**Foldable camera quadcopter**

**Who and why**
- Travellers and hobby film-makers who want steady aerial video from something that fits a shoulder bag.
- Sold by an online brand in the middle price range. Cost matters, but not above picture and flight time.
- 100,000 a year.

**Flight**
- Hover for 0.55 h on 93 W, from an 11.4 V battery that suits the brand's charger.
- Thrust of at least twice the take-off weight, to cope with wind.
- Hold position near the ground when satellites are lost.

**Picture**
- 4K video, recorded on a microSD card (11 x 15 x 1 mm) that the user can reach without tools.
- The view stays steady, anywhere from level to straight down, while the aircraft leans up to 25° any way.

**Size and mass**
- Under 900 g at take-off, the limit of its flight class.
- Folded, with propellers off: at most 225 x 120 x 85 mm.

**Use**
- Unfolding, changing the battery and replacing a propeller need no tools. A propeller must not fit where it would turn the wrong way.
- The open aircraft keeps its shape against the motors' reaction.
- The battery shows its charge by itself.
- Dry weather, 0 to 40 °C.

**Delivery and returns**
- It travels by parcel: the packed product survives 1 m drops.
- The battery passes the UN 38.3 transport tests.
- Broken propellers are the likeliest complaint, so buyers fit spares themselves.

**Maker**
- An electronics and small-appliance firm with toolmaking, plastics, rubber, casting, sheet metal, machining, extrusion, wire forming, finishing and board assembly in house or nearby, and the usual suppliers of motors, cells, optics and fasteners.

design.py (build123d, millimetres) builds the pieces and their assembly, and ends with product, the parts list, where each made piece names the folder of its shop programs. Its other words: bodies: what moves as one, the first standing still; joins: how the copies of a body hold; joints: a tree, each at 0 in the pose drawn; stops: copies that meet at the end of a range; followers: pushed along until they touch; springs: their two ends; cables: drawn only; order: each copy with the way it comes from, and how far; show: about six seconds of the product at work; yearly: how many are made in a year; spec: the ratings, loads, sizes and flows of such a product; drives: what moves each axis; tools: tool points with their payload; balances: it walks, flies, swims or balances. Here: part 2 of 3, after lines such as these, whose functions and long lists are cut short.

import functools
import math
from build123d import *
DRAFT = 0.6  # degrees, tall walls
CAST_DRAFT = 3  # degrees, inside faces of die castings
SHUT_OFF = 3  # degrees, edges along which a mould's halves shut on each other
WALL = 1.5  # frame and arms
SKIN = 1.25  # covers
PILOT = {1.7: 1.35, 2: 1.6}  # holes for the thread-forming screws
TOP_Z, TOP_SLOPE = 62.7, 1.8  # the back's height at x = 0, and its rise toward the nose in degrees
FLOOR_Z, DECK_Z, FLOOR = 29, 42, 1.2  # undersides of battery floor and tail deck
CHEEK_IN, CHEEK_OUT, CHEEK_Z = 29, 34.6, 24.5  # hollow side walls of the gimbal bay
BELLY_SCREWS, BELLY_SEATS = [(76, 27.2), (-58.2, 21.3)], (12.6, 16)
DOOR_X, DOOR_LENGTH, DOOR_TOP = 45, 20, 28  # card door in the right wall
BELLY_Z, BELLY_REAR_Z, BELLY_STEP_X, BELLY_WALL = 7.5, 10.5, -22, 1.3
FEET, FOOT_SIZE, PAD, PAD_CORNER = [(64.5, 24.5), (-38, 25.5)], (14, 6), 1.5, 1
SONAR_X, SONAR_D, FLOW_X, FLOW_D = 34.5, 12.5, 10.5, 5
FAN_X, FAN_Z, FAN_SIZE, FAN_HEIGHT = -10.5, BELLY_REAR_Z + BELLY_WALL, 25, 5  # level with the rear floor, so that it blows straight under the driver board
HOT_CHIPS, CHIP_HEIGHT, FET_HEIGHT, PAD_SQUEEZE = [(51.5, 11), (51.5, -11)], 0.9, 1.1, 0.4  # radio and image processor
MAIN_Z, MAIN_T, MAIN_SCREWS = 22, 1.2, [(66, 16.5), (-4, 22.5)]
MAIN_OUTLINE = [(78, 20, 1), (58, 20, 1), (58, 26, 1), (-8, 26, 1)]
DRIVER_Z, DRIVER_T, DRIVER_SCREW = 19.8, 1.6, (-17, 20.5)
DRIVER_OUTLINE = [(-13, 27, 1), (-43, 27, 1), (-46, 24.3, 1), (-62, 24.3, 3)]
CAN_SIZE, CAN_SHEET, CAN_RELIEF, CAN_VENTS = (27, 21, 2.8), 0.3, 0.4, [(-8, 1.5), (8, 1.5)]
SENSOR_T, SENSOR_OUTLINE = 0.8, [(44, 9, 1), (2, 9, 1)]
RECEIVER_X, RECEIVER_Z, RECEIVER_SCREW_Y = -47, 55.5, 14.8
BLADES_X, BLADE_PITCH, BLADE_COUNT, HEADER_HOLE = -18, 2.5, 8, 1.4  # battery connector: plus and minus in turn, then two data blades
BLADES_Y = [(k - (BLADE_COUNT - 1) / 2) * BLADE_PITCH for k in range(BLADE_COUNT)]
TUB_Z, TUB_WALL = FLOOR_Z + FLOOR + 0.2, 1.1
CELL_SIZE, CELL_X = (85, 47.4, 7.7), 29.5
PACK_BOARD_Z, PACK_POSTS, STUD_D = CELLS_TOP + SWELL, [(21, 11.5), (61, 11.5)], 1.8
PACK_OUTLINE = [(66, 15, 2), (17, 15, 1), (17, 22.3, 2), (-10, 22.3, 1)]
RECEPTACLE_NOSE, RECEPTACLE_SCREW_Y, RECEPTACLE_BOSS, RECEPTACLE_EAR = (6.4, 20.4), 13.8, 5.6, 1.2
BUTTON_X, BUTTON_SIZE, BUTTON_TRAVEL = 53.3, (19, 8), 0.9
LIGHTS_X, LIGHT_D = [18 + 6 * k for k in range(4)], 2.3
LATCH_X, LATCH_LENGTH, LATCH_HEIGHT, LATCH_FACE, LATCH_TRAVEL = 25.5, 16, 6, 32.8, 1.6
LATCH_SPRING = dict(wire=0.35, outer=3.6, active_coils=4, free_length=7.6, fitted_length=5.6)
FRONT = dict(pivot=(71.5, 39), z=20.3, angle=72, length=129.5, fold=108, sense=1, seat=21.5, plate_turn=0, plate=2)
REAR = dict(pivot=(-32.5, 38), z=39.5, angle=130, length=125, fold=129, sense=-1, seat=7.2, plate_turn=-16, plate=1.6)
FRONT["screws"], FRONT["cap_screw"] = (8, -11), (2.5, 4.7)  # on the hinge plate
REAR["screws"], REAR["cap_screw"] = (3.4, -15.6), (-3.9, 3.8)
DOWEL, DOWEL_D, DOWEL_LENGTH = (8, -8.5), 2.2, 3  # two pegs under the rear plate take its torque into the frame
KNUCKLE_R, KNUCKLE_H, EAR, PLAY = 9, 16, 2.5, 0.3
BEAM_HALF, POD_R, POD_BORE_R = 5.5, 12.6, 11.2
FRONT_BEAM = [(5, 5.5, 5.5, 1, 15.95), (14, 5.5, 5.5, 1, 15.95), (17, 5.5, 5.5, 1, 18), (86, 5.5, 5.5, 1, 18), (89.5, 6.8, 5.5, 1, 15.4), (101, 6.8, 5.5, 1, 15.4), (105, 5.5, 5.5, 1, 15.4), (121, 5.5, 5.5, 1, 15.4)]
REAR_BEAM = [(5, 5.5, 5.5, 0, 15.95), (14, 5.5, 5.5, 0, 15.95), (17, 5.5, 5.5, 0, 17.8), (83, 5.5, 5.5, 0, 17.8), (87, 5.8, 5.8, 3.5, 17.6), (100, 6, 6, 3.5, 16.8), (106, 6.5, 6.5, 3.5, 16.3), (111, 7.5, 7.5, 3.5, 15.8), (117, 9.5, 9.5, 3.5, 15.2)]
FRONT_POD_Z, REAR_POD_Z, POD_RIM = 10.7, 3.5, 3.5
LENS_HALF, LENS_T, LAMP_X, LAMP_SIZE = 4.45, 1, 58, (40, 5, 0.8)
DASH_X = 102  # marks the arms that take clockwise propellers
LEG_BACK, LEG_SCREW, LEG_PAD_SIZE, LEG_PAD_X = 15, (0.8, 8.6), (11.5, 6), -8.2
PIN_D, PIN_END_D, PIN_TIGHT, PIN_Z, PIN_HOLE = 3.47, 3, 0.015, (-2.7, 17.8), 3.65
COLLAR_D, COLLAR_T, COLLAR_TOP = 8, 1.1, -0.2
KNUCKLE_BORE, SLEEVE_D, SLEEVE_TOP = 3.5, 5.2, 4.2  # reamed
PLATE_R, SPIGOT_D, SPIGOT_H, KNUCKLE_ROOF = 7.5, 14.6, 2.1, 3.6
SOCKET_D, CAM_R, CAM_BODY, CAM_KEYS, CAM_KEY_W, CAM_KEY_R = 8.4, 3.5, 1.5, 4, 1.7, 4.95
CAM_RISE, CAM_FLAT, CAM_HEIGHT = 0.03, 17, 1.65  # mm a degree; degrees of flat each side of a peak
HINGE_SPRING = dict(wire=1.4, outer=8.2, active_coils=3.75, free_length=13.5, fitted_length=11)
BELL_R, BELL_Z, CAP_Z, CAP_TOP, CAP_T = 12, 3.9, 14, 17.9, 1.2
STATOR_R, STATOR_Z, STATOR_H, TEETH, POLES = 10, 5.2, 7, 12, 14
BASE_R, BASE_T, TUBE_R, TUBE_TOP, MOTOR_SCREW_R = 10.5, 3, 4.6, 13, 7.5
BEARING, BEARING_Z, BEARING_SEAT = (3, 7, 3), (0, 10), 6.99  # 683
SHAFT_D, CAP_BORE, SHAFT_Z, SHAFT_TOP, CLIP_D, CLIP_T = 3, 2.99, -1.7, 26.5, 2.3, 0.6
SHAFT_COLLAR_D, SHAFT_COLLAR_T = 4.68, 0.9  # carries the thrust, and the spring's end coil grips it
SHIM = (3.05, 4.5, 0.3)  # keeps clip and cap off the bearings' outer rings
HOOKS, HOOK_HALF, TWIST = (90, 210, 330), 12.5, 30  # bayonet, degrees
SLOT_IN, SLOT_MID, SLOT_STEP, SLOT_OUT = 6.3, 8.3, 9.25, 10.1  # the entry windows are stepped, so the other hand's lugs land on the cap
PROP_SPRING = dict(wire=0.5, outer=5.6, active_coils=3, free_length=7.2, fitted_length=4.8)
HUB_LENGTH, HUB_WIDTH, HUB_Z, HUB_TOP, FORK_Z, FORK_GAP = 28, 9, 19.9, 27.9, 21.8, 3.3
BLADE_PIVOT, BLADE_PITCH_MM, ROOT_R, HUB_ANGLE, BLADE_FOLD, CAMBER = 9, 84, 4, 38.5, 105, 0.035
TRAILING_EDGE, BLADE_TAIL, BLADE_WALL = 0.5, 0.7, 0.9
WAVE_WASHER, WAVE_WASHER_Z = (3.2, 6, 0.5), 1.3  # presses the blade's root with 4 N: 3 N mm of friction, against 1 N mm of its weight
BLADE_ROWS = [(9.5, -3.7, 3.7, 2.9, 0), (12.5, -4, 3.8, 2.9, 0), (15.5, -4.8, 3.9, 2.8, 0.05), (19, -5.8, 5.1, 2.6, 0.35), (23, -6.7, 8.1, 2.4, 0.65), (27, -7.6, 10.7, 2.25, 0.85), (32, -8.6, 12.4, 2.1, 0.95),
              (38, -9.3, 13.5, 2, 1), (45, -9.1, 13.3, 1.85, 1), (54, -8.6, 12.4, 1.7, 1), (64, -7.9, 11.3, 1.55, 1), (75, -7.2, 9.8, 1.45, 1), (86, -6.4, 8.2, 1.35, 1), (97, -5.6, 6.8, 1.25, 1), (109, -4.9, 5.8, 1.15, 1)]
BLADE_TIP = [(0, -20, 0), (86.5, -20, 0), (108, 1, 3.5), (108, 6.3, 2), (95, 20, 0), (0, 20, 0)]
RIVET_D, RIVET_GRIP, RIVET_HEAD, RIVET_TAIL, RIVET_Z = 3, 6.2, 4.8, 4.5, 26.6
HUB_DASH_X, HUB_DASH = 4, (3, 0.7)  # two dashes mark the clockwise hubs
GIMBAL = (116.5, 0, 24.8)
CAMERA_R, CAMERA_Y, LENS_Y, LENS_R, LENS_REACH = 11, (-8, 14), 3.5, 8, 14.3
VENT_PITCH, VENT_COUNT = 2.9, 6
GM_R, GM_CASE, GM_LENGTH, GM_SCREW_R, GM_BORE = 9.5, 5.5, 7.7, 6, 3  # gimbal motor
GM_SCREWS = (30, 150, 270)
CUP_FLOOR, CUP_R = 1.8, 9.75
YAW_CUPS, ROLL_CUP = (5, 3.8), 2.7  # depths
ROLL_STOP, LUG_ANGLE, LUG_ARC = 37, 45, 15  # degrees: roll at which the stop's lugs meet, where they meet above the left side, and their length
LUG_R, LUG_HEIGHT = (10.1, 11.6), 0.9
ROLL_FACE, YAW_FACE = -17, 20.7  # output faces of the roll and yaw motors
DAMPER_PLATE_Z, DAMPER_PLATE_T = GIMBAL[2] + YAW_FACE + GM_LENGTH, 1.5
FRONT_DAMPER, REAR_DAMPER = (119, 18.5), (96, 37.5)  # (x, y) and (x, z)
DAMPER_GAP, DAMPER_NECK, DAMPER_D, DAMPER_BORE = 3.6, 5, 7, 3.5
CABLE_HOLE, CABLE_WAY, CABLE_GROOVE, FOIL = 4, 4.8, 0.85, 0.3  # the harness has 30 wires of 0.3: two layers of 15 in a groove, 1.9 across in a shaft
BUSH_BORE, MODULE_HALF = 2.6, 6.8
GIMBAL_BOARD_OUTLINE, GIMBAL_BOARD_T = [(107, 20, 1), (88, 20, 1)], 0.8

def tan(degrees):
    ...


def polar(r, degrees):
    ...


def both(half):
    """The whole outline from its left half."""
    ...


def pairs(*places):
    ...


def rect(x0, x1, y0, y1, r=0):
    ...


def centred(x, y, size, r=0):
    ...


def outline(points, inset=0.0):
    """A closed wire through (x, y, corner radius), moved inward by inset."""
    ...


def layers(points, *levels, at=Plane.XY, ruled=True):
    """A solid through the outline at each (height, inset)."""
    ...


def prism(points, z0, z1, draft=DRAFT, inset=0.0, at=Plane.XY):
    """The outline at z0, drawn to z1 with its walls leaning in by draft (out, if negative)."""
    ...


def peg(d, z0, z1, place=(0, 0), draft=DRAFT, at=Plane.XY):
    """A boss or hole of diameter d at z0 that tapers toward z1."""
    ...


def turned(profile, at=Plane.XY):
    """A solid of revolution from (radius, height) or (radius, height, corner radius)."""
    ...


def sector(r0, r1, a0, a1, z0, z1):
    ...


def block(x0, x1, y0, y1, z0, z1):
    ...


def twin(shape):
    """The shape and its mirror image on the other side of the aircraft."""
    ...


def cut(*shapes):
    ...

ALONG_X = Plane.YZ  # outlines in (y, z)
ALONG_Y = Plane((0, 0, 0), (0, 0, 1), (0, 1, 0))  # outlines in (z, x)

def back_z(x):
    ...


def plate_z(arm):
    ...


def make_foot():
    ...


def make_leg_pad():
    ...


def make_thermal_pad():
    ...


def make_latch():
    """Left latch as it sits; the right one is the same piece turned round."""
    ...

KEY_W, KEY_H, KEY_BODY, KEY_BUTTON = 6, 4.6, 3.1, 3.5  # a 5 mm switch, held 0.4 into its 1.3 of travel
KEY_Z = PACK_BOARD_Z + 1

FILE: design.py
def make_light_guide():
    """In the plane of the battery's back."""
    with BuildPart() as guide:
        add(prism(rect(-3, LIGHTS_X[-1] - LIGHTS_X[0] + 3, -2.5, 2.5, 1), -SKIN, -SKIN - 1.2, 2))
        add([peg(LIGHT_D - 0.12, -SKIN - 0.1, 0, (x - LIGHTS_X[0], 0), 1) for x in LIGHTS_X])
    return guide.part


def make_cell():
    with BuildPart() as cell:
        Box(*CELL_SIZE, align=(Align.CENTER, Align.CENTER, Align.MIN))
        fillet(cell.edges().filter_by(Axis.X), 1.5)
    return cell.part


def blade_row(thick, long, *levels):
    """One blade or slot for each pole, through (height, inset)."""
    return [layers(centred(0, y, (long, thick)), *levels) for y in BLADES_Y]


def make_battery_receptacle():
    """Its nose sits in the tray's floor, and two screws hold its ears down."""
    with BuildPart() as receptacle:
        Box(8, 22, 8, align=(Align.CENTER, Align.CENTER, Align.MIN))
        add([prism(centred(0, 0, RECEPTACLE_NOSE, 0.5), -TUB_WALL, 0, 0), prism(centred(0, 0, (5, 2 * RECEPTACLE_SCREW_Y + 5), 2), RECEPTACLE_BOSS, RECEPTACLE_BOSS + RECEPTACLE_EAR, 0)])
        cut(*blade_row(0.9, 4.4, (-TUB_WALL, -0.45), (-0.4, 0), (6.5, 0)), *(peg(2, 0, 9, p, 0) for p in pairs((0, RECEPTACLE_SCREW_Y))))
    return receptacle.part


def make_battery_header():
    high = FLOOR_Z + FLOOR - DRIVER_Z - DRIVER_T
    with BuildPart() as header:
        Box(6, 21, high, align=(Align.CENTER, Align.CENTER, Align.MIN))
        add(blade_row(0.8, 4, (high - 1, 0), (high + 6.3, 0), (high + 7, 0.25)))
        add([peg(HEADER_HOLE - 0.2, -DRIVER_T - 0.6, 1, (0, y), 0) for y in BLADES_Y])
    return header.part


def make_key_body():
    with BuildPart() as body:
        Box(KEY_W, KEY_W, KEY_BODY, align=(Align.CENTER, Align.CENTER, Align.MIN))
        with Locations((0, 0, KEY_BODY)):
            Cylinder(KEY_BUTTON / 2 + 0.1, 2 * (0.8 + BUTTON_TRAVEL), mode=Mode.SUBTRACT)
        with Locations((0, -2.25, 0), (0, 2.25, 0)):
            Box(9, 0.7, 0.3, align=(Align.CENTER, Align.CENTER, Align.MIN))
    return body.part


def make_key_button():
    with BuildPart() as button:
        with Locations((0, 0, KEY_BODY - 0.8)):
            Cylinder(KEY_BUTTON / 2, KEY_H - KEY_BODY + 0.8, align=(Align.CENTER, Align.CENTER, Align.MIN))
        chamfer(button.faces().sort_by(Axis.Z)[-1].edges(), 0.15)
    return button.part


def make_spring(sizes):
    with BuildPart() as spring:
        with BuildSketch():
            Circle(sizes["outer"] / 2)
            Circle(sizes["outer"] / 2 - sizes["wire"], mode=Mode.SUBTRACT)
        extrude(amount=sizes["fitted_length"])
    return spring.part


def make_latch_spring():
    return make_spring(LATCH_SPRING)


def make_hinge_spring():
    return make_spring(HINGE_SPRING)


def make_propeller_spring():
    return make_spring(PROP_SPRING)


# ---------------------------------------------------------------- Arms: x along the arm from its pivot, z from the knuckle's underside; drawn for the left
def beam(rows, sense, wall=0.0):
    """A channel with chamfered shoulders, open below; with wall, the room inside."""
    sections = []
    for x, inner, outer, low, top in rows:
        left, right = (inner, outer) if sense > 0 else (outer, inner)
        if wall and sense > 0:
            left = right = BEAM_HALF
        lean, under = (top - 2.2 - low) * tan(1), 3 * bool(wall)
        points = [(left, low - under, 0), (left - lean, top - 2.2, 1.8), (left - 2.1, top, 1.8), (2.1 - right, top, 1.8), (lean - right, top - 2.2, 1.8), (-right, low - under, 0)]
        sections.append(ALONG_X.offset(x) * outline(points, wall))
    return Solid.make_loft(sections, True)


def groove_angle(arm):
    """The cams pass their peak at half fold."""
    return 90 + arm["plate_turn"] - arm["angle"] - arm["sense"] * arm["fold"] / 2


def cam_travel(arm):
    return CAM_RISE * (arm["fold"] / 2 - 2 * CAM_FLAT)


def cam_z(arm):
    """The sliding cam's valleys, with the arm at a stop."""
    return KNUCKLE_H + PLAY - 2 * CAM_HEIGHT + cam_travel(arm)


def spring_z(arm):
    return cam_z(arm) - CAM_BODY - HINGE_SPRING["fitted_length"]


def cam_keys(z0, z1, draft, play=0.0):
    return [Rot(0, 0, 360 / CAM_KEYS * (k + 0.5)) * prism(rect(CAM_R, CAM_KEY_R, -CAM_KEY_W / 2, CAM_KEY_W / 2, 0.3), z0, z1, draft, -play) for k in range(CAM_KEYS)]


def knuckle_boss():
    return peg(11.9, COLLAR_TOP, KNUCKLE_H - 1, draft=-0.5).rotate(Axis.Z, 180)


def knuckle_room():
    return peg(15.6, -1, KNUCKLE_H - KNUCKLE_ROOF, draft=0.5) - knuckle_boss()


def knuckle_roof():
    return peg(2 * KNUCKLE_R - 0.6, KNUCKLE_H - KNUCKLE_ROOF, KNUCKLE_H + 1, draft=-1)


def wire_notch(arm, grow=0.0):
    """The wires unwind from the boss as the arm folds, and never reach the notch's ends, which are rounded."""
    first, last = sorted((270 - arm["angle"] + 16 * arm["sense"], 55 * arm["sense"] % 360))
    fan = [(0, 0, 0), *((*polar(11.5, first + (last - first) * k / 4), 0) for k in range(5))]
    ends = [peg(1.7, 8, -1.5, polar(KNUCKLE_R - 0.65, a), 1) for a in (first, last)]
    return prism(fan, -1, 6.8 + grow, SHUT_OFF, -grow) - peg(13, -2, 12, draft=0) - ends * (not grow)


def hinge_socket(arm):
    """Room for the spring round the pin's sleeve, keyways for the cam, the reamed bore and the spigot's seat."""
    well = peg(SOCKET_D, spring_z(arm), KNUCKLE_H + 1, draft=-0.5) - peg(SLEEVE_D, 0, SLEEVE_TOP, draft=1)
    keyways = [Rot(0, 0, groove_angle(arm)) * way for way in cam_keys(cam_z(arm) - cam_travel(arm) - CAM_BODY - 0.4, KNUCKLE_H, -0.5, 0.04)]
    bore = turned([(0, COLLAR_TOP), (KNUCKLE_BORE / 2 + 0.3, COLLAR_TOP), (KNUCKLE_BORE / 2, COLLAR_TOP + 0.3), (KNUCKLE_BORE / 2, SLEEVE_TOP + 1), (0, SLEEVE_TOP + 1)])
    return well, *keyways, bore, peg(SPIGOT_D + 0.05, KNUCKLE_H - SPIGOT_H, KNUCKLE_H + 1, draft=-0.5)


def motor_screws(x=0.0):
    return [(x + u, v) for u, v in (polar(MOTOR_SCREW_R, a) for a in (0, 120, 240))]


def dash(top):
    return prism(centred(DASH_X, 0, (4.5, 1), 0.4), top - 0.35, top + 1, -5)


def leg_corner():
    """The leg fills this corner under the front pod."""
    return prism(rect(FRONT["length"] - LEG_BACK - 0.05, FRONT["length"] + 40, -40, 40), FRONT_POD_Z, -1, -SHUT_OFF)


def front_lens_plan(short=0.3):
    return rect(9.8, FRONT["length"] - LEG_BACK - short, -LENS_HALF, LENS_HALF)


@functools.cache
def front_arm(marked):
    length, seat, pod = FRONT["length"], FRONT["seat"], (FRONT["length"], 0)
    with BuildPart() as arm:
        add([peg(2 * KNUCKLE_R, 0, KNUCKLE_H), knuckle_boss(), beam(FRONT_BEAM, 1), peg(2 * POD_R, FRONT_POD_Z, seat + POD_RIM, pod)])
        cut(leg_corner())
        cut(knuckle_room(), beam(FRONT_BEAM, 1, WALL) - knuckle_boss() - knuckle_roof(), wire_notch(FRONT), *hinge_socket(FRONT))
        cut(prism(front_lens_plan(-1), 0, FRONT_BEAM[0][3] + LENS_T, 0, -0.05))
        # Motor pod: a floor between the motor's recess and the room above the leg
        cut(peg(2 * POD_BORE_R, FRONT_POD_Z - 0.1, seat - WALL, pod, 1), peg(2 * POD_BORE_R - 0.4, seat, seat + 5, pod, -1))
        add([peg(3.8, FRONT_POD_Z, seat - 1, (length + x, y), -DRAFT) for x, y in pairs(LEG_SCREW)])
        add(twin(prism(rect(length + LEG_SCREW[0] - 1.4, length + LEG_SCREW[0] + 1.4, LEG_SCREW[1], POD_BORE_R + 0.3), seat - 1, FRONT_POD_Z)))
        cut(*(peg(PILOT[1.7], FRONT_POD_Z, FRONT_POD_Z + 5.5, (length + x, y), 0.5) for x, y in pairs(LEG_SCREW)))
        cut(*(peg(2.2, seat - 3, seat + 1, p, 0) for p in motor_screws(length)), peg(7, seat - 3, seat + 1, pod, 0), prism(centred(length - 8.2, 0, (4, 5.6), 1), seat - 3, seat + 1, 0))
        if marked:
            cut(dash(FRONT_BEAM[5][4]))
    return arm.part


def rear_lens(grow=0.0):
    """The strip follows the step and the flare of the rear arm."""
    end = REAR["length"] - 9.3
    half = [(9.8, LENS_HALF, 0), *((x, w - BEAM_HALF + LENS_HALF, 0) for x, w, _, _, _ in REAR_BEAM[3:-1]), (end, 7.9, 0)]
    (x0, z0), (x1, z1), under = (REAR_BEAM[3][0], REAR_BEAM[3][3]), (REAR_BEAM[4][0], REAR_BEAM[4][3]), 2 * bool(grow)
    steps = [(z0 - under, 5, 0), (z0 - under, x0, 0), (z1 - under, x1, 0), (z1 - under, 130, 0), (z1 + LENS_T, 130, 0), (z1 + LENS_T, x1 - 0.4, 0), (z0 + LENS_T, x0 - 0.4, 0), (z0 + LENS_T, 5, 0)]
    return prism(both(half[::-1]), -3, 6, 0, -grow) & prism(steps, -12, 12, 0, at=ALONG_Y)


@functools.cache
def rear_arm(marked):
    length, seat, pod = REAR["length"], REAR["seat"], (REAR["length"], 0)
    with BuildPart() as arm:
        add([peg(2 * KNUCKLE_R, 0, KNUCKLE_H), knuckle_boss(), beam(REAR_BEAM, -1), peg(2 * POD_R, REAR_POD_Z, seat + POD_RIM, pod)])
        cut(peg(2 * BELL_R + 1, seat + POD_RIM, 20, pod, -3), peg(2 * POD_BORE_R - 0.4, seat, seat + 5, pod, -1))
        cut(knuckle_room(), beam(REAR_BEAM, -1, WALL) - knuckle_boss() - knuckle_roof() - peg(2 * POD_R + 3, -5, 20, pod, -2), wire_notch(REAR), *hinge_socket(REAR))
        cut(prism(rect(length - 17, length - 9.5, -2.9, 2.9), 2, seat + 2.4, 1), rear_lens(0.05))  # way for the motor's wires
        for k, p in enumerate(motor_screws(length)):
            cut(Pos(*p) * Rot(0, 0, 120 * k) * prism(centred(0, 0, (4.9, 4.9), 1), REAR_POD_Z - 0.1, seat - WALL, 3), peg(2.2, seat - 3, seat + 1, p, 0))
        cut(peg(7, seat + 0.1, seat - 2, pod, 3))  # clears the shaft's end
        if marked:
            cut(dash(REAR_BEAM[5][4] - 0.15))
    return arm.part


def make_front_left_arm():
    return front_arm(True)


def make_front_right_arm():
    with BuildPart() as arm:
        add(front_arm(False))
        mirror(about=Plane.XZ, mode=Mode.REPLACE)
    return arm.part


def make_rear_left_arm():
    return rear_arm(False)


def make_rear_right_arm():
    with BuildPart() as arm:
        add(rear_arm(True))
        mirror(about=Plane.XZ, mode=Mode.REPLACE)
    return arm.part


def make_front_lamp_lens():
    with BuildPart() as lens:
        add(prism(front_lens_plan(), FRONT_BEAM[0][3], FRONT_BEAM[0][3] + LENS_T, 1))
    return lens.part


def make_rear_lamp_lens():
    with BuildPart() as lens:
        add(rear_lens())
    return lens.part


LEG_HEIGHT = FRONT["z"] + FRONT_POD_Z - PAD


def leg_blade(wall=0.0):
    top, tip = rect(-LEG_BACK, 11.6, -BEAM_HALF, BEAM_HALF, 2.6), centred(LEG_PAD_X, 0, (LEG_PAD_SIZE[0] + 1.2, LEG_PAD_SIZE[1] + 0.8), 2)
    blend = lambda t: [tuple(u + (v - u) * t for u, v in zip(a, b)) for a, b in zip(top, tip)]
    return Solid.make_loft([Plane.XY.offset(z) * outline(blend(-z / LEG_HEIGHT), wall) for z in (0.5 * bool(wall), wall - LEG_HEIGHT)], True)


@functools.cache
def leg_notch():
    """Lets the wires into the leg."""
    return prism(rect(-2 * LEG_BACK, -12, -3.2, 3.2), 0.1, -7.5, SHUT_OFF)


def make_leg():
    """Under the motor's axis, from the pod's underside down."""
    with BuildPart() as leg:
        add([leg_blade(), turned([(0, 0), (POD_R, 0), (POD_R - 0.1, -2.6, 1.2), (0, -2.6)])])
        cut(leg_blade(1.15), leg_notch())  # hollow for the antenna
        for p in pairs(LEG_SCREW):
            cut(peg(3.6, -3, -1.2, p, 2), peg(1.9, -2, 1, p, 0))
    return leg.part


def make_antenna():
    """A printed dipole that stands in the leg."""
    with BuildPart() as antenna:
        Box(8, 0.8, 19, align=(Align.CENTER, Align.CENTER, Align.MIN))
    return antenna.part


# ---------------------------------------------------------------- Hinge cartridge
@functools.cache
def cam_lobes():
    """Two lobes with helical flanks and their peaks along y, from z = 0 up; oversize in radius."""
    def rib(angle):
        top = CAM_HEIGHT - CAM_RISE * (abs(angle) - CAM_FLAT)
        return Wire.make_polygon([(*polar(r, 90 + angle), z) for r, z in ((1.2, -0.5), (CAM_R + 0.5, -0.5), (CAM_R + 0.5, top), (1.2, top))])

    run = CAM_HEIGHT / CAM_RISE + 3
    flanks = [Solid.make_loft([rib(s * (CAM_FLAT + run * k / 8)) for k in range(9)]) for s in (1, -1)]
    lobe = Solid.make_loft([rib(-CAM_FLAT), rib(CAM_FLAT)], True) + flanks
    return [lobe, lobe.rotate(Axis.Z, 180)]


def hinge_plate(arm):
    """From the plate's underside; below it hangs the spigot that the knuckle turns on, with the fixed cam sunk into it."""
    (x, y), (u, v), (p, q) = arm["screws"], arm["cap_screw"], DOWEL
    tongue = [(x + 2.9, y - 2.2, 2.2)] if arm is FRONT else [(x + 2.2, y - 2.2, 2.2), (x + 2.2, q - 1.7, 1), (p + 1.7, q - 1.7, 1.7), (p + 1.7, q + 1.2, 2)]
    half = [*tongue, (PLATE_R, -3, 6), (PLATE_R, PLATE_R, PLATE_R - 0.5)]
    with BuildPart() as plate:
        add(prism([*half, *((-a, b, r) for a, b, r in reversed(half))], 0, arm["plate"], 1))
        add(peg(SPIGOT_D, 0.1, -SPIGOT_H, draft=0.5))
        if arm is REAR:
            add([Pos(s * p, q) * turned([(0, 0.1), (DOWEL_D / 2, 0.1), (DOWEL_D / 2 - 0.03, 0.4 - DOWEL_LENGTH), (DOWEL_D / 2 - 0.3, -DOWEL_LENGTH), (0, -DOWEL_LENGTH)]) for s in (1, -1)])
        cut(peg(2 * CAM_R + 0.2, 0, -SPIGOT_H - 1, draft=-1) - [Rot(180, 0, 90) * lobe for lobe in cam_lobes()])
        cut(peg(PIN_HOLE, 0, -SPIGOT_H - 1, draft=-1), peg(PIN_END_D, -1, 3, draft=0))
        for s in (1, -1):
            cut(peg(2, -3, 3, (s * u, v), 0), peg(1.9, -1, 3, (s * x, y), 0), peg(3.4, 1, 3, (s * x, y), -2))
    return plate.part


def make_front_hinge_plate():
    return hinge_plate(FRONT)


def make_rear_hinge_plate():
    return hinge_plate(REAR)


def make_sliding_cam():
    """From the floor of its valleys, which lie along x; four keys turn it with the arm."""
    with BuildPart() as cam:
        add([peg(SOCKET_D, -CAM_BODY, 0, draft=0.5), *cam_keys(-CAM_BODY, 0, 0.5)])
        add([lobe & peg(2 * CAM_R, -0.3, CAM_HEIGHT + 1, draft=1) for lobe in cam_lobes()])
        cut(peg(PIN_HOLE, -3, 5, draft=0))
    return cam.part


PIN_SHOULDER = KNUCKLE_H + PLAY

def pin_profile(stock=0.0):
    r, end, (low, high), under = PIN_D / 2 + stock, (PIN_END_D + PIN_TIGHT) / 2 + stock, PIN_Z, COLLAR_TOP - COLLAR_T
    return [(0, low), (r - 0.3, low), (r, low + 0.3), (r, under), (COLLAR_D / 2, under), (COLLAR_D / 2, COLLAR_TOP), (r, COLLAR_TOP), (r, PIN_SHOULDER), (end, PIN_SHOULDER), (end, high - 0.3), (end - 0.2, high), (0, high)]


def make_hinge_pin():
    """From the knuckle's underside. The arm stands on its collar, which sits snugly in the frame's ear; its upper end is pressed into the plate up to the shoulder."""
    with BuildPart() as pin:
        add(turned(pin_profile()))
    return pin.part


# ---------------------------------------------------------------- Motor, from its seat
@functools.cache
def make_motor_base():
    bore, (low, high) = BEARING_SEAT / 2, BEARING_Z
    with BuildPart() as base:
        add(turned([(bore + 0.3, 0), (BASE_R, 0), (BASE_R - 0.15, BASE_T), (TUBE_R + 0.8, BASE_T, 0.8), (TUBE_R + 0.7, STATOR_Z), (TUBE_R, STATOR_Z), (TUBE_R, TUBE_TOP - 0.3), (TUBE_R - 0.3, TUBE_TOP),
                    (bore + 0.3, TUBE_TOP), (bore, TUBE_TOP - 0.3), (bore, high), (BEARING[1] / 2 - 0.5, high), (BEARING[1] / 2 - 0.5, low + BEARING[2]), (bore, low + BEARING[2]), (bore, 0.3)]))
        for a in (60, 180, 300):  # openings for air and for the wires
            cut(Rot(0, 0, a) * prism([(6.4, -2.8, 1.2), (12, -5.5, 0), (12, 5.5, 0), (6.4, 2.8, 1.2)], -0.01, BASE_T + 0.5, -CAST_DRAFT))
        cut(*(peg(2, -1, 4, p, 0) for p in motor_screws()))
    return base.part


def make_stator():
    """Twelve wound teeth on a laminated hub."""
    with BuildPart() as stator:
        with BuildSketch(Plane.XY.offset(STATOR_Z)):
            Circle(STATOR_R)
            Circle(STATOR_R - 0.7, mode=Mode.SUBTRACT)
            with PolarLocations(STATOR_R, TEETH, 180 / TEETH):
                Rectangle(2, 1.2, mode=Mode.SUBTRACT)
            Circle(TUBE_R + 1.3)
            Circle(TUBE_R + 0.02, mode=Mode.SUBTRACT)
        extrude(amount=STATOR_H)
        coil = prism(rect(-1.45, 1.45, STATOR_Z - 1.1, STATOR_Z + STATOR_H + 1.1, 1.1), TUBE_R + 1.05, STATOR_R - 0.65, 0, at=ALONG_X)
        add([coil.rotate(Axis.Z, 360 / TEETH * k) for k in range(TEETH)])
    return stator.part


def make_magnet_ring():
    """Steel ring with fourteen magnets bonded in."""
    with BuildPart() as ring:
        add(turned(rect(BELL_R - 0.6, BELL_R, BELL_Z, CAP_Z)))
        add([sector(STATOR_R + 0.25, BELL_R - 0.5, a - 10.5, a + 10.5, STATOR_Z - 0.4, STATOR_Z + STATOR_H + 0.2) for a in (360 / POLES * k for k in range(POLES))])
    return ring.part


SPRING_SEAT = CAP_TOP - CAP_T - 0.5


def bayonet_slots(z0=CAP_TOP - CAP_T - 0.4, z1=CAP_TOP + 1):
    """Entry window, neck and end pocket for each foot of a clockwise hub."""
    slots = []
    for a in HOOKS:
        start, end = a - TWIST - HOOK_HALF - 1, a + HOOK_HALF + 0.8
        window = sector(SLOT_MID - 0.1, SLOT_STEP, start, a - TWIST + 2, z0, z1) + sector(SLOT_MID - 0.1, SLOT_OUT, a - TWIST + 1, a - TWIST + HOOK_HALF + 1, z0, z1)
        slots.append(sector(SLOT_IN, SLOT_MID, start, end, z0, z1) + window + sector(SLOT_MID - 0.1, SLOT_OUT, a + 1, end, z0, z1))
    return slots


@functools.cache
def make_cw_motor_cap():
    under, bore, foot = CAP_TOP - CAP_T, CAP_BORE / 2, TUBE_TOP + SHIM[2]
    with BuildPart() as cap:
        add(turned([(bore, SPRING_SEAT - 0.25), (bore + 0.25, SPRING_SEAT), (4.2, SPRING_SEAT, 0.5), (4.4, CAP_TOP), (BELL_R - 0.1, CAP_TOP, 0.5), (BELL_R, CAP_Z), (BELL_R - 0.62, CAP_Z), (BELL_R - 0.66, CAP_Z - 1.3), (10.35, CAP_Z - 1.3),
                    (10.15, under), (5.7, under, 0.4), (5.5, SPRING_SEAT - 1.3, 0.5), (3.75, SPRING_SEAT - 1.3, 0.5), (3.6, foot), (bore, foot)]))
        cut(*bayonet_slots())
    return cap.part


def mirrored(shape):
    with BuildPart() as other:
        add(shape)
        mirror(about=Plane.YZ, mode=Mode.REPLACE)
    return other.part


def make_ccw_motor_cap():
    return mirrored(make_cw_motor_cap())


CLIP_Z = BEARING_Z[0] - SHIM[2] - CLIP_T
CLIP_GROOVE = (CLIP_Z - 0.05, CLIP_Z + CLIP_T + 0.05)  # for a DIN 6799 clip
SHAFT_COLLAR_TOP = SPRING_SEAT + SHAFT_COLLAR_T


def shaft_profile(stock=0.0, grooved=True):
    r, collar, (low, high) = SHAFT_D / 2 + stock, SHAFT_COLLAR_D / 2 + stock, CLIP_GROOVE
    groove = [(r, low), (CLIP_D / 2, low), (CLIP_D / 2, high), (r, high)] * grooved
    return [(0, SHAFT_Z), (r - 0.2, SHAFT_Z), (r, SHAFT_Z + 0.2), *groove, (r, SPRING_SEAT), (collar, SPRING_SEAT), (collar, SHAFT_COLLAR_TOP - 0.3), (collar - 0.3, SHAFT_COLLAR_TOP), (r, SHAFT_COLLAR_TOP),
            (r, SHAFT_TOP - 0.3), (r - 0.3, SHAFT_TOP), (0, SHAFT_TOP)]


def make_motor_shaft():
    """Pressed into the cap from above, with retaining compound, until its collar seats."""
    with BuildPart() as shaft:
        add(turned(shaft_profile()))
    return shaft.part


def make_ring(inner, outer, width):
    with BuildPart() as ring:
        with BuildSketch():
            Circle(outer / 2)
            Circle(inner / 2, mode=Mode.SUBTRACT)
        extrude(amount=width)
    return ring.part


def make_shim():
    return make_ring(*SHIM)


def make_wave_washer():
    return make_ring(*WAVE_WASHER)


def make_bearing_inner():
    return make_ring(BEARING[0], 4.3, BEARING[2])


def make_bearing_outer():
    with BuildPart() as ring:
        add(turned([(2.2, 0.3), (2.95, 0.3), (2.95, 0), (BEARING[1] / 2, 0), (BEARING[1] / 2, BEARING[2]), (2.95, BEARING[2]), (2.95, BEARING[2] - 0.3), (2.2, BEARING[2] - 0.3)]))
    return ring.part


def make_shaft_clip():
    with BuildPart() as clip:
        with BuildSketch():
            Circle(3)
            Circle(CLIP_D / 2, mode=Mode.SUBTRACT)
            Polygon((0, -0.97), (0.7, -0.97), (4, -0.97), (4, 0.97), (0, 0.97), align=None, mode=Mode.SUBTRACT)
        extrude(amount=CLIP_T)
    return clip.part


# ---------------------------------------------------------------- Propeller
FOOT_Z, DISC_Z, DISC_R = CAP_TOP - CAP_T - 1.4, CAP_TOP + 0.8, SLOT_MID - 0.2


def fork_slot(s, grow=0.0):
    """The gap that one blade swings in; the post between the gaps is cut back for the folded blade's neck."""
    post = both([(BLADE_PIVOT - ROOT_R - 0.4, 1.6, 2), (2, HUB_WIDTH / 2 + 0.8, 0), (-2, HUB_WIDTH / 2 + 0.8, 0), (ROOT_R + 0.4 - BLADE_PIVOT, 1.6, 2)])
    return prism(rect(-8, 8, FORK_Z, FORK_Z + FORK_GAP), s * 2.2, s * (HUB_LENGTH / 2 + 1 + grow), -0.5, at=ALONG_X) - prism(post, HUB_Z, HUB_TOP, 0)


@functools.cache
def plain_hub():
    under = CAP_TOP - CAP_T
    with BuildPart() as hub:
        bar = layers(centred(0, 0, (HUB_LENGTH, HUB_WIDTH), HUB_WIDTH / 2 - 0.05), (HUB_Z, 0), (HUB_TOP, 0.1))
        add(bar.fillet(0.5, bar.edges().group_by(Axis.Z)[-1]))
        add(turned([(0, DISC_Z), (SLOT_IN + 0.3, DISC_Z), (SLOT_IN + 0.3, FOOT_Z), (DISC_R, FOOT_Z), (DISC_R, HUB_Z + 0.01), (0, HUB_Z + 0.01)]))
        cut(*(sector(SLOT_IN, SLOT_OUT, a + HOOK_HALF, a + 120 - HOOK_HALF, FOOT_Z - 1, DISC_Z) for a in HOOKS))  # leaves three legs
        for a in HOOKS:  # foot, and the lug that rises into the cap's end pocket
            add(sector(SLOT_MID - 0.5, SLOT_STEP - 0.15, a - HOOK_HALF, a + HOOK_HALF, FOOT_Z, under))
            add(sector(SLOT_MID - 0.5, SLOT_OUT - 0.3, a + 2.5, a + HOOK_HALF, FOOT_Z, under + 0.4))
        cut(fork_slot(1), fork_slot(-1), peg(SHAFT_D + 0.12, DISC_Z - 1, HUB_TOP + 1, draft=0), peg(PROP_SPRING["outer"] + 0.7, DISC_Z - 0.1, SPRING_SEAT + PROP_SPRING["fitted_length"], draft=2))
        for x in (BLADE_PIVOT, -BLADE_PIVOT):
            cut(peg(RIVET_D + 0.1, DISC_Z, HUB_TOP, (x, 0), 0), peg(RIVET_HEAD + 0.2, RIVET_Z, HUB_TOP + 1, (x, 0), -2), peg(RIVET_TAIL + 0.15, RIVET_Z - RIVET_GRIP, DISC_Z - 0.1, (x, 0), -1))
    return hub.part


def make_cw_hub():
    with BuildPart() as hub:
        add(plain_hub())
        cut(*(prism(centred(s * HUB_DASH_X, 0, HUB_DASH, 0.3), HUB_TOP - 0.25, HUB_TOP + 1, -5) for s in (1, -1)))
    return hub.part


def make_ccw_hub():
    return mirrored(plain_hub())


def blade_chord(row):
    """Leading and trailing edge of a section, as (y, z)."""
    r, lead, trail, _, share = row
    slope = share * BLADE_PITCH_MM / (2 * math.pi * r)
    return (lead, -lead * slope), (trail, -trail * slope)


def blade_section(row):
    """A cambered aerofoil of the NACA four-digit thickness, which grows out of the root's rounded slab. It keeps the mould's least wall as far as its tail, which tapers to a land"""
    (y0, z0), (y1, z1) = blade_chord(row)
    x, thick, share, chord = row[0] - BLADE_PIVOT, row[3], row[4], y1 - y0
    shoulder, wall = 1 - BLADE_TAIL / chord, max(BLADE_WALL, 0.55 * thick)

    def at(u, across):
        return Vector(x, y0 + chord * u, z0 + (z1 - z0) * u + CAMBER * share * chord * 4 * u * (1 - u) + across / 2)

    def thickness(v):
        naca = 10 * (0.2969 * v ** 0.5 - 0.126 * v - 0.3516 * v ** 2 + 0.2843 * v ** 3 - 0.1036 * v ** 4)
        foil = (thick - wall) * naca + wall * min(1, v * chord / 2) ** 0.3
        return share * foil + (1 - share) * thick * (4 * v * shoulder * (1 - v * shoulder)) ** 0.15

    body = [at(v * shoulder, math.copysign(thickness(v), k)) for k in range(-9, 10) for v in [(k / 9) ** 2]]
    tail = [body[-1], at(1, TRAILING_EDGE), at(1, -TRAILING_EDGE), body[0]]
    return Wire([Edge.make_spline(body, parameters=list(range(len(body)))), *(Edge.make_line(a, b) for a, b in zip(tail, tail[1:]))])


@functools.cache
def make_cw_blade():
    """From its pivot, in the middle of the fork."""
    low, high = -FORK_GAP / 2, FORK_GAP / 2 - 0.1
    with BuildPart() as blade:
        add(Solid.make_loft([blade_section(row) for row in BLADE_ROWS]))
        add(prism([(x - BLADE_PIVOT, y, r) for x, y, r in BLADE_TIP], -12, 12, 0), mode=Mode.INTERSECT)
        add(turned([(0, low), (ROOT_R - 0.03, low, 0.3), (ROOT_R, 0), (ROOT_R - 0.03, high, 0.3), (0, high)]))
        cut(peg(RIVET_D + 0.2, -3, 3, draft=0), peg(WAVE_WASHER[1] + 0.15, WAVE_WASHER_Z, 3, draft=-2))
    return blade.part


def make_ccw_blade():
    with BuildPart() as blade:
        add(make_cw_blade())
        mirror(about=Plane.XZ, mode=Mode.REPLACE)
    return blade.part


def make_blade_rivet():
    """As set, with its end rolled over."""
    r, end = RIVET_D / 2, -RIVET_GRIP
    with BuildPart() as rivet:
        add(turned([(0, 0.1), (0.8, 0.4), (1, 0.9), (1.6, 0.9, 1), (RIVET_HEAD / 2, 0.4), (RIVET_HEAD / 2, 0), (r, 0), (r, end), (RIVET_TAIL / 2, end), (RIVET_TAIL / 2, end - 0.5, 0.3), (1.05, end - 0.5, 0.3), (1.05, end + 0.3), (0, end + 0.6)]))
    return rivet.part


# ---------------------------------------------------------------- Gimbal, about the point where its axes meet
def gm_screws():
    return [polar(GM_SCREW_R, a) for a in GM_SCREWS]


def make_gimbal_motor_case():
    """The output's face lies at z = 0 and the back at GM_LENGTH."""
    with BuildPart() as case:
        add(turned([(2.55, GM_LENGTH - GM_CASE), (GM_R, GM_LENGTH - GM_CASE), (GM_R, GM_LENGTH - 0.3), (GM_R - 0.3, GM_LENGTH), (2.55, GM_LENGTH)]))
        cut(*(peg(1.6, GM_LENGTH - 3.4, GM_LENGTH + 1, p, 0) for p in gm_screws()))
    return case.part


def make_gimbal_motor_output():
    disc = GM_LENGTH - GM_CASE - 0.05
    with BuildPart() as output:
        add(turned([(GM_BORE / 2, 0), (GM_R - 0.3, 0), (GM_R, 0.3), (GM_R, disc), (2.5, disc), (2.5, GM_LENGTH - 0.3), (GM_BORE / 2, GM_LENGTH - 0.3)]))
        cut(*(peg(1.6, -1, 3, p, 0) for p in gm_screws()))
    return output.part


# Each motor's output face, with z toward its back
YAW_MOTOR = Plane((0, 0, YAW_FACE), (0, 1, 0), (0, 0, 1))
ROLL_MOTOR = Plane((ROLL_FACE, 0, 0), (0, 1, 0), (-1, 0, 0))
PITCH_MOTOR = Plane((0, CAMERA_Y[0], 0), (0, 0, 1), (0, -1, 0))


def motor_holes(at, face, way, cable=True):
    """Holes for three ISO 7046 M1.6 screws and the cable, through a floor that lies from face toward way."""
    head = face + way * CUP_FLOOR
    seat = turned([(0, face - way), (0.9, face - way), (0.9, head - way * 0.95), (1.8, head - way * 0.05), (1.8, head + way * 0.2), (0, head + way * 0.2)])
    return [at.location * Pos(*p) * seat for p in gm_screws()] + [peg(CABLE_HOLE, face - way, head + way * 0.2, draft=0, at=at)] * cable


def cup(at, face, way, depth, r, taper=0.25, corner=0.9):
    """Solid and room of a cup whose floor's inside lies at face; it opens toward way."""
    outside = turned([(0, face - way * CUP_FLOOR), (r - taper, face - way * CUP_FLOOR, corner), (r, face + way * depth), (0, face + way * depth)], at)
    return outside, turned([(0, face), (CUP_R - 0.1, face, 0.3), (CUP_R + (depth + 1) * tan(2.5) - 0.1, face + way * (depth + 1)), (0, face + way * (depth + 1))], at)


ROLL_BACK, NECK_Z = ROLL_FACE - GM_LENGTH - CUP_FLOOR, YAW_FACE - CUP_FLOOR + 0.6
ROLL_RIM = ROLL_FACE - GM_LENGTH + YAW_CUPS[1]
YAW_NECK = [(8, ROLL_BACK + 0.3, 0), (NECK_Z + 3, ROLL_BACK + 0.5, 4), (NECK_Z + 3, -8, 0), (NECK_Z, -8, 0), *((z, ROLL_RIM + z * tan(SHUT_OFF), r) for z, r in ((NECK_Z, 2), (8, 0)))]  # (z, x)


def yaw_groove():
    """Takes the harness from the motor's shaft through the cup's wall and along the neck."""
    floor, neck = YAW_FACE - CABLE_GROOVE, NECK_Z + 3 - CABLE_GROOVE
    ramp = prism([(floor, 5, 0), (floor, -9.5, 1), (neck, -13, 2), (neck, -30, 0), (30, -30, 0), (30, 5, 0)], -3, 3, 0, at=ALONG_Y)
    return ramp & prism(rect(ROLL_BACK - 2, 1.5, -CABLE_WAY / 2, CABLE_WAY / 2, 0.7), floor - 0.1, 29, -2)


def pitch_groove():
    """Takes the harness through the elbow and under the pitch motor's back."""
    floor = CAMERA_Y[0] - GM_LENGTH - CABLE_GROOVE
    ramp = prism([(5, floor, 0), (-9.55, floor, 0.5), (-10.5, floor + 0.7, 0.5), (-16, floor + 1.6, 0), (-16, 0, 0), (5, 0, 0)], -3, 3, 0)
    return ramp & prism(rect(-CABLE_WAY / 2, CABLE_WAY / 2, ROLL_FACE + CUP_FLOOR + 0.8, 1.5, 0.7), floor - 0.1, CAMERA_Y[0], -2, at=ALONG_Y)


def stop_lug(rim, way, start):
    """On the rim of a cup of the roll motor. Two such lugs stop the roll with the left side up, before the harness winds."""
    corners = zip((*LUG_R, *LUG_R[::-1]), (start, start, start + LUG_ARC, start + LUG_ARC))
    return prism([(*polar(r, a), 0.3) for r, a in corners], rim - way * 0.1, rim + way * LUG_HEIGHT, CAST_DRAFT, at=ALONG_X)


@functools.cache
def make_yaw_arm():
    top, top_room = cup(YAW_MOTOR, 0, 1, YAW_CUPS[0], 11, -0.2, 0.5)
    rear, rear_room = cup(ROLL_MOTOR, GM_LENGTH, -1, YAW_CUPS[1], 12)
    with BuildPart() as arm:
        add([top, rear, prism(YAW_NECK, -8, 8, 0, at=ALONG_Y) & prism(rect(-30, 0, -6.5, 6.5), 7, 25, 2)])
        add(stop_lug(ROLL_RIM, 1, LUG_ANGLE))
        cut(top_room, rear_room, *motor_holes(YAW_MOTOR, 0, -1, False), *motor_holes(ROLL_MOTOR, GM_LENGTH, 1))
        cut(yaw_groove())
    return arm.part


def ahead_of_roll_cup(grow=0.0, y0=-40):
    """The cup's front face leans one degree, to leave the die along the pitch axis."""
    return prism([(ROLL_FACE + CUP_FLOOR - y * tan(1) - grow, y, 0) for y in (y0, 40)] + [(40, 40, 0), (40, y0, 0)], -40, 40, 0)


def roll_cup():
    outside, inside = cup(ROLL_MOTOR, -0.25, 1, ROLL_CUP + 0.25, 12)[0], cup(ROLL_MOTOR, 0, 1, ROLL_CUP, 12)[1]
    return outside - ahead_of_roll_cup(), inside


@functools.cache
def make_roll_arm():
    rear, rear_room = roll_cup()
    pitch, pitch_room = cup(PITCH_MOTOR, GM_LENGTH, -1, GM_LENGTH - 0.9, CAMERA_R + 0.1)
    y0, y1 = CAMERA_Y[0] - 0.9, CAMERA_Y[0] - GM_LENGTH - CUP_FLOOR + 0.4
    with BuildPart() as arm:
        elbow = [(-5, y0, 0), (-5, y1, 0), (ROLL_FACE + 1.5, y1, 3), (ROLL_FACE - 2.6, y0 - 2, 1), (ROLL_FACE - 2.6, y0, 0)]
        add([rear, pitch, prism(elbow, -8, 8, 0) & prism(rect(-6.5, 6.5, -30, 5), y0, y1 - 1, 2, at=ALONG_Y)])
        add(stop_lug(ROLL_FACE - ROLL_CUP, -1, LUG_ANGLE - ROLL_STOP - LUG_ARC))
        cut(rear_room, pitch_room, *motor_holes(ROLL_MOTOR, 0, -1), *motor_holes(PITCH_MOTOR, GM_LENGTH, 1, False))
        cut(pitch_groove())
    return arm.part


def make_roll_cap():
    """Hides the screws and the cable's loop behind the roll motor; from its rim, along the roll motor's axis."""
    with BuildPart() as cap:
        add(turned([(0, 4.4), (8.8, 4.4, 1.2), (10.78, 0.8), (10.8, 0), (9.6, 0), (7.9, 3.3, 0.4), (0, 3.3)]))
        cut(block(-CABLE_WAY / 2, CABLE_WAY / 2, -12, -7, -1, 1.4))  # lets the cable in
    return cap.part


def vents():
    """Two rows of slots above the camera and two below."""
    ys = [CAMERA_Y[1] - 2.6 - VENT_PITCH * k for k in range(VENT_COUNT)]
    return [prism(rect(x0, x1, y - 0.7, y + 0.7, 0.5), s * z, s * 13, -CAST_DRAFT) for y in ys for s in (1, -1) for x0, x1, z in ((-2, 3.5, 8), (-7.2, -4.6, 5))]


def camera_room(grow=0.0):
    y0, y1 = CAMERA_Y
    return turned([(0, y0 + CUP_FLOOR - grow), (CAMERA_R - 2.1 + grow, y0 + CUP_FLOOR - grow, 0.8), (CAMERA_R - 1.3 + grow, y1 + 1), (0, y1 + 1)], ALONG_Y)


@functools.cache
def make_camera_case():
    y0, y1 = CAMERA_Y
    with BuildPart() as case:
        add(turned([(0, y0), (CAMERA_R, y0, 0.4), (CAMERA_R, y1), (0, y1)], ALONG_Y))
        add(Pos(0, LENS_Y) * turned([(0, 0), (LENS_R, 0), (LENS_R, LENS_REACH, 0.6), (0, LENS_REACH)], ALONG_X))
        cut(camera_room())
        seats = [*(rect(s * 4.2, s * 6.4, 0, 9, 0.6) for s in (1, -1)), rect(-2.6, 2.6, -5.4, -3.3, 0.6)]  # for the camera module
        add([prism(seat, LENS_Y - MODULE_HALF, y0 + 1, -CAST_DRAFT, at=ALONG_Y) & camera_room(0.5) for seat in seats])
        cut(peg(12.9, 3, LENS_REACH + 1, (LENS_Y, 0), -2, ALONG_X), *vents(), *motor_holes(PITCH_MOTOR, 0, -1))
    return case.part


def make_camera_end_cap():
    """From the case's rim, along y."""
    with BuildPart() as cap:
        add(turned([(0, 1), (CAMERA_R - 0.1, 1, 0.6), (CAMERA_R, 0), (CAMERA_R - 1.38, 0), (CAMERA_R - 1.45, -1.2), (CAMERA_R - 2.4, -1.2), (CAMERA_R - 2.5, 0), (0, 0)]))
    return cap.part


def make_image_sensor():
    """Sensor board with its inertial chip and M12 lens holder; z along the line of sight."""
    h = MODULE_HALF
    with BuildPart() as sensor:
        add([block(-h, h + 1.5, -h, h, -5, -4), block(-h, h, -h, h, -4, 3), block(-2, 2, -2, 2, -6, -5)])
        cut(peg(12, -2, 4, draft=0))
    return sensor.part


def make_lens():
    with BuildPart() as lens:
        add(turned([(0, -1.5), (6, -1.5), (6, 8), (6.58, 8), (6.79, LENS_REACH - 0.3), (5.8, LENS_REACH - 0.3), (5, LENS_REACH - 1.2), (3, LENS_REACH - 1.2), (1.5, LENS_REACH - 0.6, 4), (0, LENS_REACH - 0.6)]))
    return lens.part


EAR_Y = CHEEK_IN - DAMPER_GAP  # outside of the damper plate's ears
DAMPER_PLATE = [(126.2, 7, 6), (123.5, 13, 3), (123.5, 23, 4.3), (114.5, 23, 4.3), (111, 18.5, 3)]
EAR_WIDTH = 12


@functools.cache
def make_damper_plate():
    """In the aircraft's coordinates: a plate with two ears bent down."""
    (x, z), z0, t = REAR_DAMPER, DAMPER_PLATE_Z, DAMPER_PLATE_T
    with BuildPart() as plate:
        add(prism(both([*DAMPER_PLATE, (x + EAR_WIDTH / 2, 18.5, 1), (x + EAR_WIDTH / 2, 21, 0), (x - EAR_WIDTH / 2, 21, 0)]), z0, z0 + t, 0))
        bend = [(20, z0 + t, 0), (EAR_Y, z0 + t, 2 * t), (EAR_Y, z - EAR_WIDTH, 0), (EAR_Y - t, z - EAR_WIDTH, 0), (EAR_Y - t, z0, t), (20, z0, 0)]
        add(twin(prism(bend, x - EAR_WIDTH / 2, x + EAR_WIDTH / 2, 0, at=ALONG_X) & prism(rect(z - EAR_WIDTH / 2, 60, x - EAR_WIDTH / 2, x + EAR_WIDTH / 2, 3), 0, 30, 0, at=ALONG_Y)))
        cut(peg(DAMPER_NECK, -30, 30, (z, x), 0, ALONG_Y), *(peg(DAMPER_NECK, z0 - 1, z0 + 2, p, 0) for p in pairs(FRONT_DAMPER)))
        cut(*(peg(d, z0 - 1, z0 + 2, (GIMBAL[0] - v, u), 0) for d, (u, v) in [(CABLE_HOLE, (0, 0)), *((1.8, p) for p in gm_screws())]))
    return plate.part


DAMPER_ENDS = (-DAMPER_PLATE_T - 1.2, DAMPER_GAP + FLOOR + 1.2)


def damper_hollow():
    """Thin walls bring the gimbal to about 40 Hz, well under the rotors' 90 Hz."""
    (low, high), bore, belly, g = DAMPER_ENDS, DAMPER_BORE / 2, DAMPER_D / 2 - 0.9, DAMPER_GAP
    return turned([(0, low), (1, low), (1, low + 1), (bore, low + 1.4), (bore, 0.6), (belly, 1.2, 0.5), (belly, g - 1.2, 0.5), (bore, g - 0.6), (bore, high), (0, high)])


def make_damper():
    """From the damper plate's face: a hollow barrel with a neck and a lip at each end."""
    (low, high), neck, r, g, t = DAMPER_ENDS, DAMPER_NECK / 2 - 0.03, DAMPER_D / 2, DAMPER_GAP, DAMPER_PLATE_T
    with BuildPart() as damper:
        add(turned([(0, low), (r - 0.8, low), (r, -t - 0.5), (r, -t), (neck, -t), (neck, 0), (r, 0, 0.6), (r, g, 0.6), (neck, g), (neck, g + FLOOR), (r, g + FLOOR), (r, g + FLOOR + 0.5), (r - 0.8, high), (0, high)]))
        cut(damper_hollow())
    return damper.part


def make_cable_bush():
    """Lines a hole where the harness bends into a motor's shaft; from under its flange."""
    with BuildPart() as bush:
        add(turned([(BUSH_BORE / 2, -1.2), (CABLE_HOLE / 2 - 0.03, -1.2), (CABLE_HOLE / 2 - 0.03, 0), (2.8, 0), (2.8, 0.45), (BUSH_BORE / 2, 0.45, 0.3)]))
    return bush.part


PITCH_COVER_D = 19.6


def make_pitch_cover():
    """Foil over the pitch motor's screws."""
    with BuildPart() as cover:
        Cylinder(PITCH_COVER_D / 2, FOIL, align=(Align.CENTER, Align.CENTER, Align.MIN))
    return cover.part


# ---------------------------------------------------------------- Boards and bought units
def make_board(half, thickness, holes=(), d=2.0):
    with BuildPart() as board:
        add(prism(both(half), 0, thickness, 0))
        if holes:
            cut(*(peg(h[2] if len(h) > 2 else d, -1, 3, h[:2], 0) for h in holes))
    return board.part


def make_main_board():
    return make_board(MAIN_OUTLINE, MAIN_T, pairs(*MAIN_SCREWS))


DRIVER_HOLES = [*((*p, 2.0) for p in pairs(DRIVER_SCREW)), *((*p, 2.2) for p in pairs(BELLY_SCREWS[1]))]


def make_driver_board():
    return make_board(DRIVER_OUTLINE, DRIVER_T, DRIVER_HOLES + [(BLADES_X, y, HEADER_HOLE) for y in BLADES_Y])


def make_sensor_board():
    return make_board(SENSOR_OUTLINE, SENSOR_T)


def make_battery_board():
    return make_board(PACK_OUTLINE, KEY_Z - PACK_BOARD_Z, pairs(*PACK_POSTS))


def make_gimbal_board():
    return make_board(GIMBAL_BOARD_OUTLINE, GIMBAL_BOARD_T)


LAMP_OUTLINE = [(LAMP_SIZE[0] / 2, LAMP_SIZE[1] / 2, 0.5), (-LAMP_SIZE[0] / 2, LAMP_SIZE[1] / 2, 0.5)]


def make_lamp_board():
    return make_board(LAMP_OUTLINE, LAMP_SIZE[2])


def make_shield_can():
    """A lid with four walls folded down, standing on z = 0."""
    (long, wide, high), t = CAN_SIZE, CAN_SHEET
    with BuildPart() as can:
        for at, span, run in ((ALONG_X, wide / 2, long / 2 - 2 * t - CAN_RELIEF), (Plane.XZ, long / 2, wide / 2 - 2 * t - CAN_RELIEF)):
            half = [(span - t, high - t, t), (span - t, 0, 0), (span, 0, 0), (span, high, 2 * t)]
            add(prism([*half, *((-a, z, r) for a, z, r in reversed(half))], -run, run, 0, at=at))
        cut(*(peg(d, 2, 4, (x, 0), 0) for x, d in CAN_VENTS))
    return can.part


def make_fan_housing():
    with BuildPart() as fan:
        add(prism(centred(0, 0, (FAN_SIZE, FAN_SIZE), 1.5), 0, FAN_HEIGHT, 0))
        cut(peg(21, 0.8, FAN_HEIGHT - 0.6, draft=0), peg(18, 1, 6, draft=0), block(-13, -5, -10, 8, 0.8, FAN_HEIGHT - 0.6))
        add(peg(2, 0, 3, draft=0))
    return fan.part


def make_fan_wheel():
    with BuildPart() as wheel:
        add(peg(11, 1, 4.3, draft=0))
        add([Rot(0, 0, 360 / 13 * k) * prism([(5, -0.2, 0), (9.5, 2.4, 0), (9.3, 2.8, 0), (5, 0.3, 0)], 1.2, 4, 0) for k in range(13)])
        cut(peg(2.1, 0, 3.05, draft=0))
    return wheel.part


def make_receiver():
    """Satellite receiver: shield below, ceramic patch above."""
    with BuildPart() as receiver:
        add([prism(centred(0, 0, (22, 35), 2), 0, 1, 0), prism(centred(0, 0, (20, 20), 2), 1, 5, 0), prism(centred(0, 0, (18, 18)), 0, -2.4, 0)])
        cut(*(peg(2, -1, 2, p, 0) for p in pairs((0, RECEIVER_SCREW_Y))))
    return receiver.part


SENSOR_Z = MAIN_Z - CAN_SIZE[2] - SENSOR_T


def make_sonar():
    with BuildPart() as sonar:
        add(turned([(0, 0), (5, 0), (5, -4), (SONAR_D / 2 - 0.2, -4), (SONAR_D / 2 - 0.2, BELLY_Z - 0.7 - SENSOR_Z, 0.5), (0, BELLY_Z - 0.7 - SENSOR_Z)]))
    return sonar.part


def make_flow_camera():
    with BuildPart() as camera:
        add([block(-4, 4, -4, 4, -5, 0), peg(FLOW_D - 0.3, -4, BELLY_Z - 0.4 - SENSOR_Z, draft=0)])
    return camera.part


def make_inertial_module():
    with BuildPart() as module:
        add([prism(centred(0, 0, (12, 12), 2), 0, 1.2, 0), prism(centred(0, 0, (14, 14), 1), 1.2, 4.2, 0)])
    return module.part


def make_chip(size):
    with BuildPart() as chip:
        Box(size, size, CHIP_HEIGHT, align=(Align.CENTER, Align.CENTER, Align.MIN))
    return chip.part


def make_radio_chip():
    return make_chip(9)


def make_image_processor():
    return make_chip(14)


def make_card_socket():
    """Takes a microSD card, 11 x 15 x 1, from -y."""
    with BuildPart() as socket:
        Box(14, 15, 1.9, align=(Align.CENTER, Align.CENTER, Align.MIN))
        cut(block(-5.6, 5.6, -8, 6.5, 0.5, 1.6))
    return socket.part


# ---------------------------------------------------------------- Screws, from the face that bears on the work
def make_screw(d, length, head, high, point, sunk=False):
    crown = [(0, 0), (head / 2, 0), (d / 2, -high)] if sunk else [(0, high), (0.46 * head, high, 0.35 * high), (head / 2, 0), (d / 2, 0)]
    with BuildPart() as screw:
        add(turned([*crown, (d / 2, point - length), (max(d / 2 - point, 0.1 * d), -length), (0, -length)]))
        top = 0 if sunk else high
        with Locations((0, 0, top)):
            Box(0.55 * head, 0.25 * d, 1.2 * high, mode=Mode.SUBTRACT)
            Box(0.25 * d, 0.55 * head, 1.2 * high, mode=Mode.SUBTRACT)
    return screw.part


# ---------------------------------------------------------------- Places
CORNERS = ["front left", "front right", "rear left", "rear right"]
ARMS = [(FRONT, 1), (FRONT, -1), (REAR, 1), (REAR, -1)]
CLOCKWISE = [True, False, False, True]
ARM_AT = [Pos(a["pivot"][0], s * a["pivot"][1], a["z"]) * Rot(0, 0, s * a["angle"]) for a, s in ARMS]
PLATE_AT = [Pos(a["pivot"][0], s * a["pivot"][1], plate_z(a)) * Rot(0, 0, s * a["plate_turn"] + 180 * (s < 0)) for a, s in ARMS]
CAM_AT = [at * Pos(0, 0, cam_z(a)) * Rot(0, 0, s * groove_angle(a)) for at, (a, s) in zip(ARM_AT, ARMS)]
MOTOR_AT = [at * Pos(a["length"], 0, a["seat"]) for at, (a, _) in zip(ARM_AT, ARMS)]
ROTOR_AT = [Pos(at.position) * Rot(0, 0, -HUB_ANGLE if cw else HUB_ANGLE) for at, cw in zip(MOTOR_AT, CLOCKWISE)]

BLADE_AT = [[at * Rot(0, 0, turn) * Pos(BLADE_PIVOT, 0, FORK_Z + FORK_GAP / 2) for turn in (0, 180)] for at in ROTOR_AT]
LEG_AT = [at * Pos(FRONT["length"], 0, FRONT_POD_Z) for at in ARM_AT[:2]]
LATCH_AT = [Pos(LATCH_X, 0, 0), Pos(LATCH_X, 0, 0) * Rot(0, 0, 180)]
GIMBAL_AT = Pos(GIMBAL)
GM_AT = [GIMBAL_AT * p.location for p in (YAW_MOTOR, ROLL_MOTOR, PITCH_MOTOR)]
SIGHT_AT = GIMBAL_AT * Pos(0, LENS_Y, 0) * ALONG_X.location
UP = Rot(180, 0, 0)  # a screw driven from below
BUSH_AT = [GM_AT[0] * Pos(0, 0, GM_LENGTH + DAMPER_PLATE_T), GM_AT[1] * Pos(0, 0, GM_LENGTH + CUP_FLOOR), GM_AT[1] * Pos(0, 0, -CUP_FLOOR - 0.04) * UP, GM_AT[2] * Pos(0, 0, -CUP_FLOOR) * UP]
ON_BACK = lambda x: Pos(x, 0, back_z(x)) * Rot(0, -TOP_SLOPE, 0)
CARD_AT, INERTIAL_AT = Pos(DOOR_X, -20, MAIN_Z + MAIN_T), Pos(68, -5, MAIN_Z + MAIN_T)
LAMP_AT = [at * Pos(LAMP_X, 0, rows[2][4] - WALL) * UP for at, rows in zip(ARM_AT, (FRONT_BEAM, FRONT_BEAM, REAR_BEAM, REAR_BEAM))]

if __name__ == "__main__":
    tapping_small, tapping_short, tapping_long = (make_screw(d, n, h, k, 0.8 * d) for d, n, h, k in ((1.7, 6, 3.2, 1.4), (2, 6, 3.8, 1.6), (2, 10, 3.8, 1.6)))
    motor_screw, gimbal_screw, plate_screw = make_screw(2, 4, 4, 1.6, 0.24), make_screw(1.6, 3.5, 3.5, 0.95, 0.2, True), make_screw(1.6, 4, 3.2, 1.3, 0.19)
    front_ear_screw, rear_ear_screw = make_screw(2, 6, 4.48, 1.24, 0.2, True), make_screw(2, 4, 4.48, 1.24, 0.2, True)
    foot, leg_pad, thermal_pad, can, cell, latch, latch_spring = make_foot(), make_leg_pad(), make_thermal_pad(), make_shield_can(), make_cell(), make_latch(), make_latch_spring()
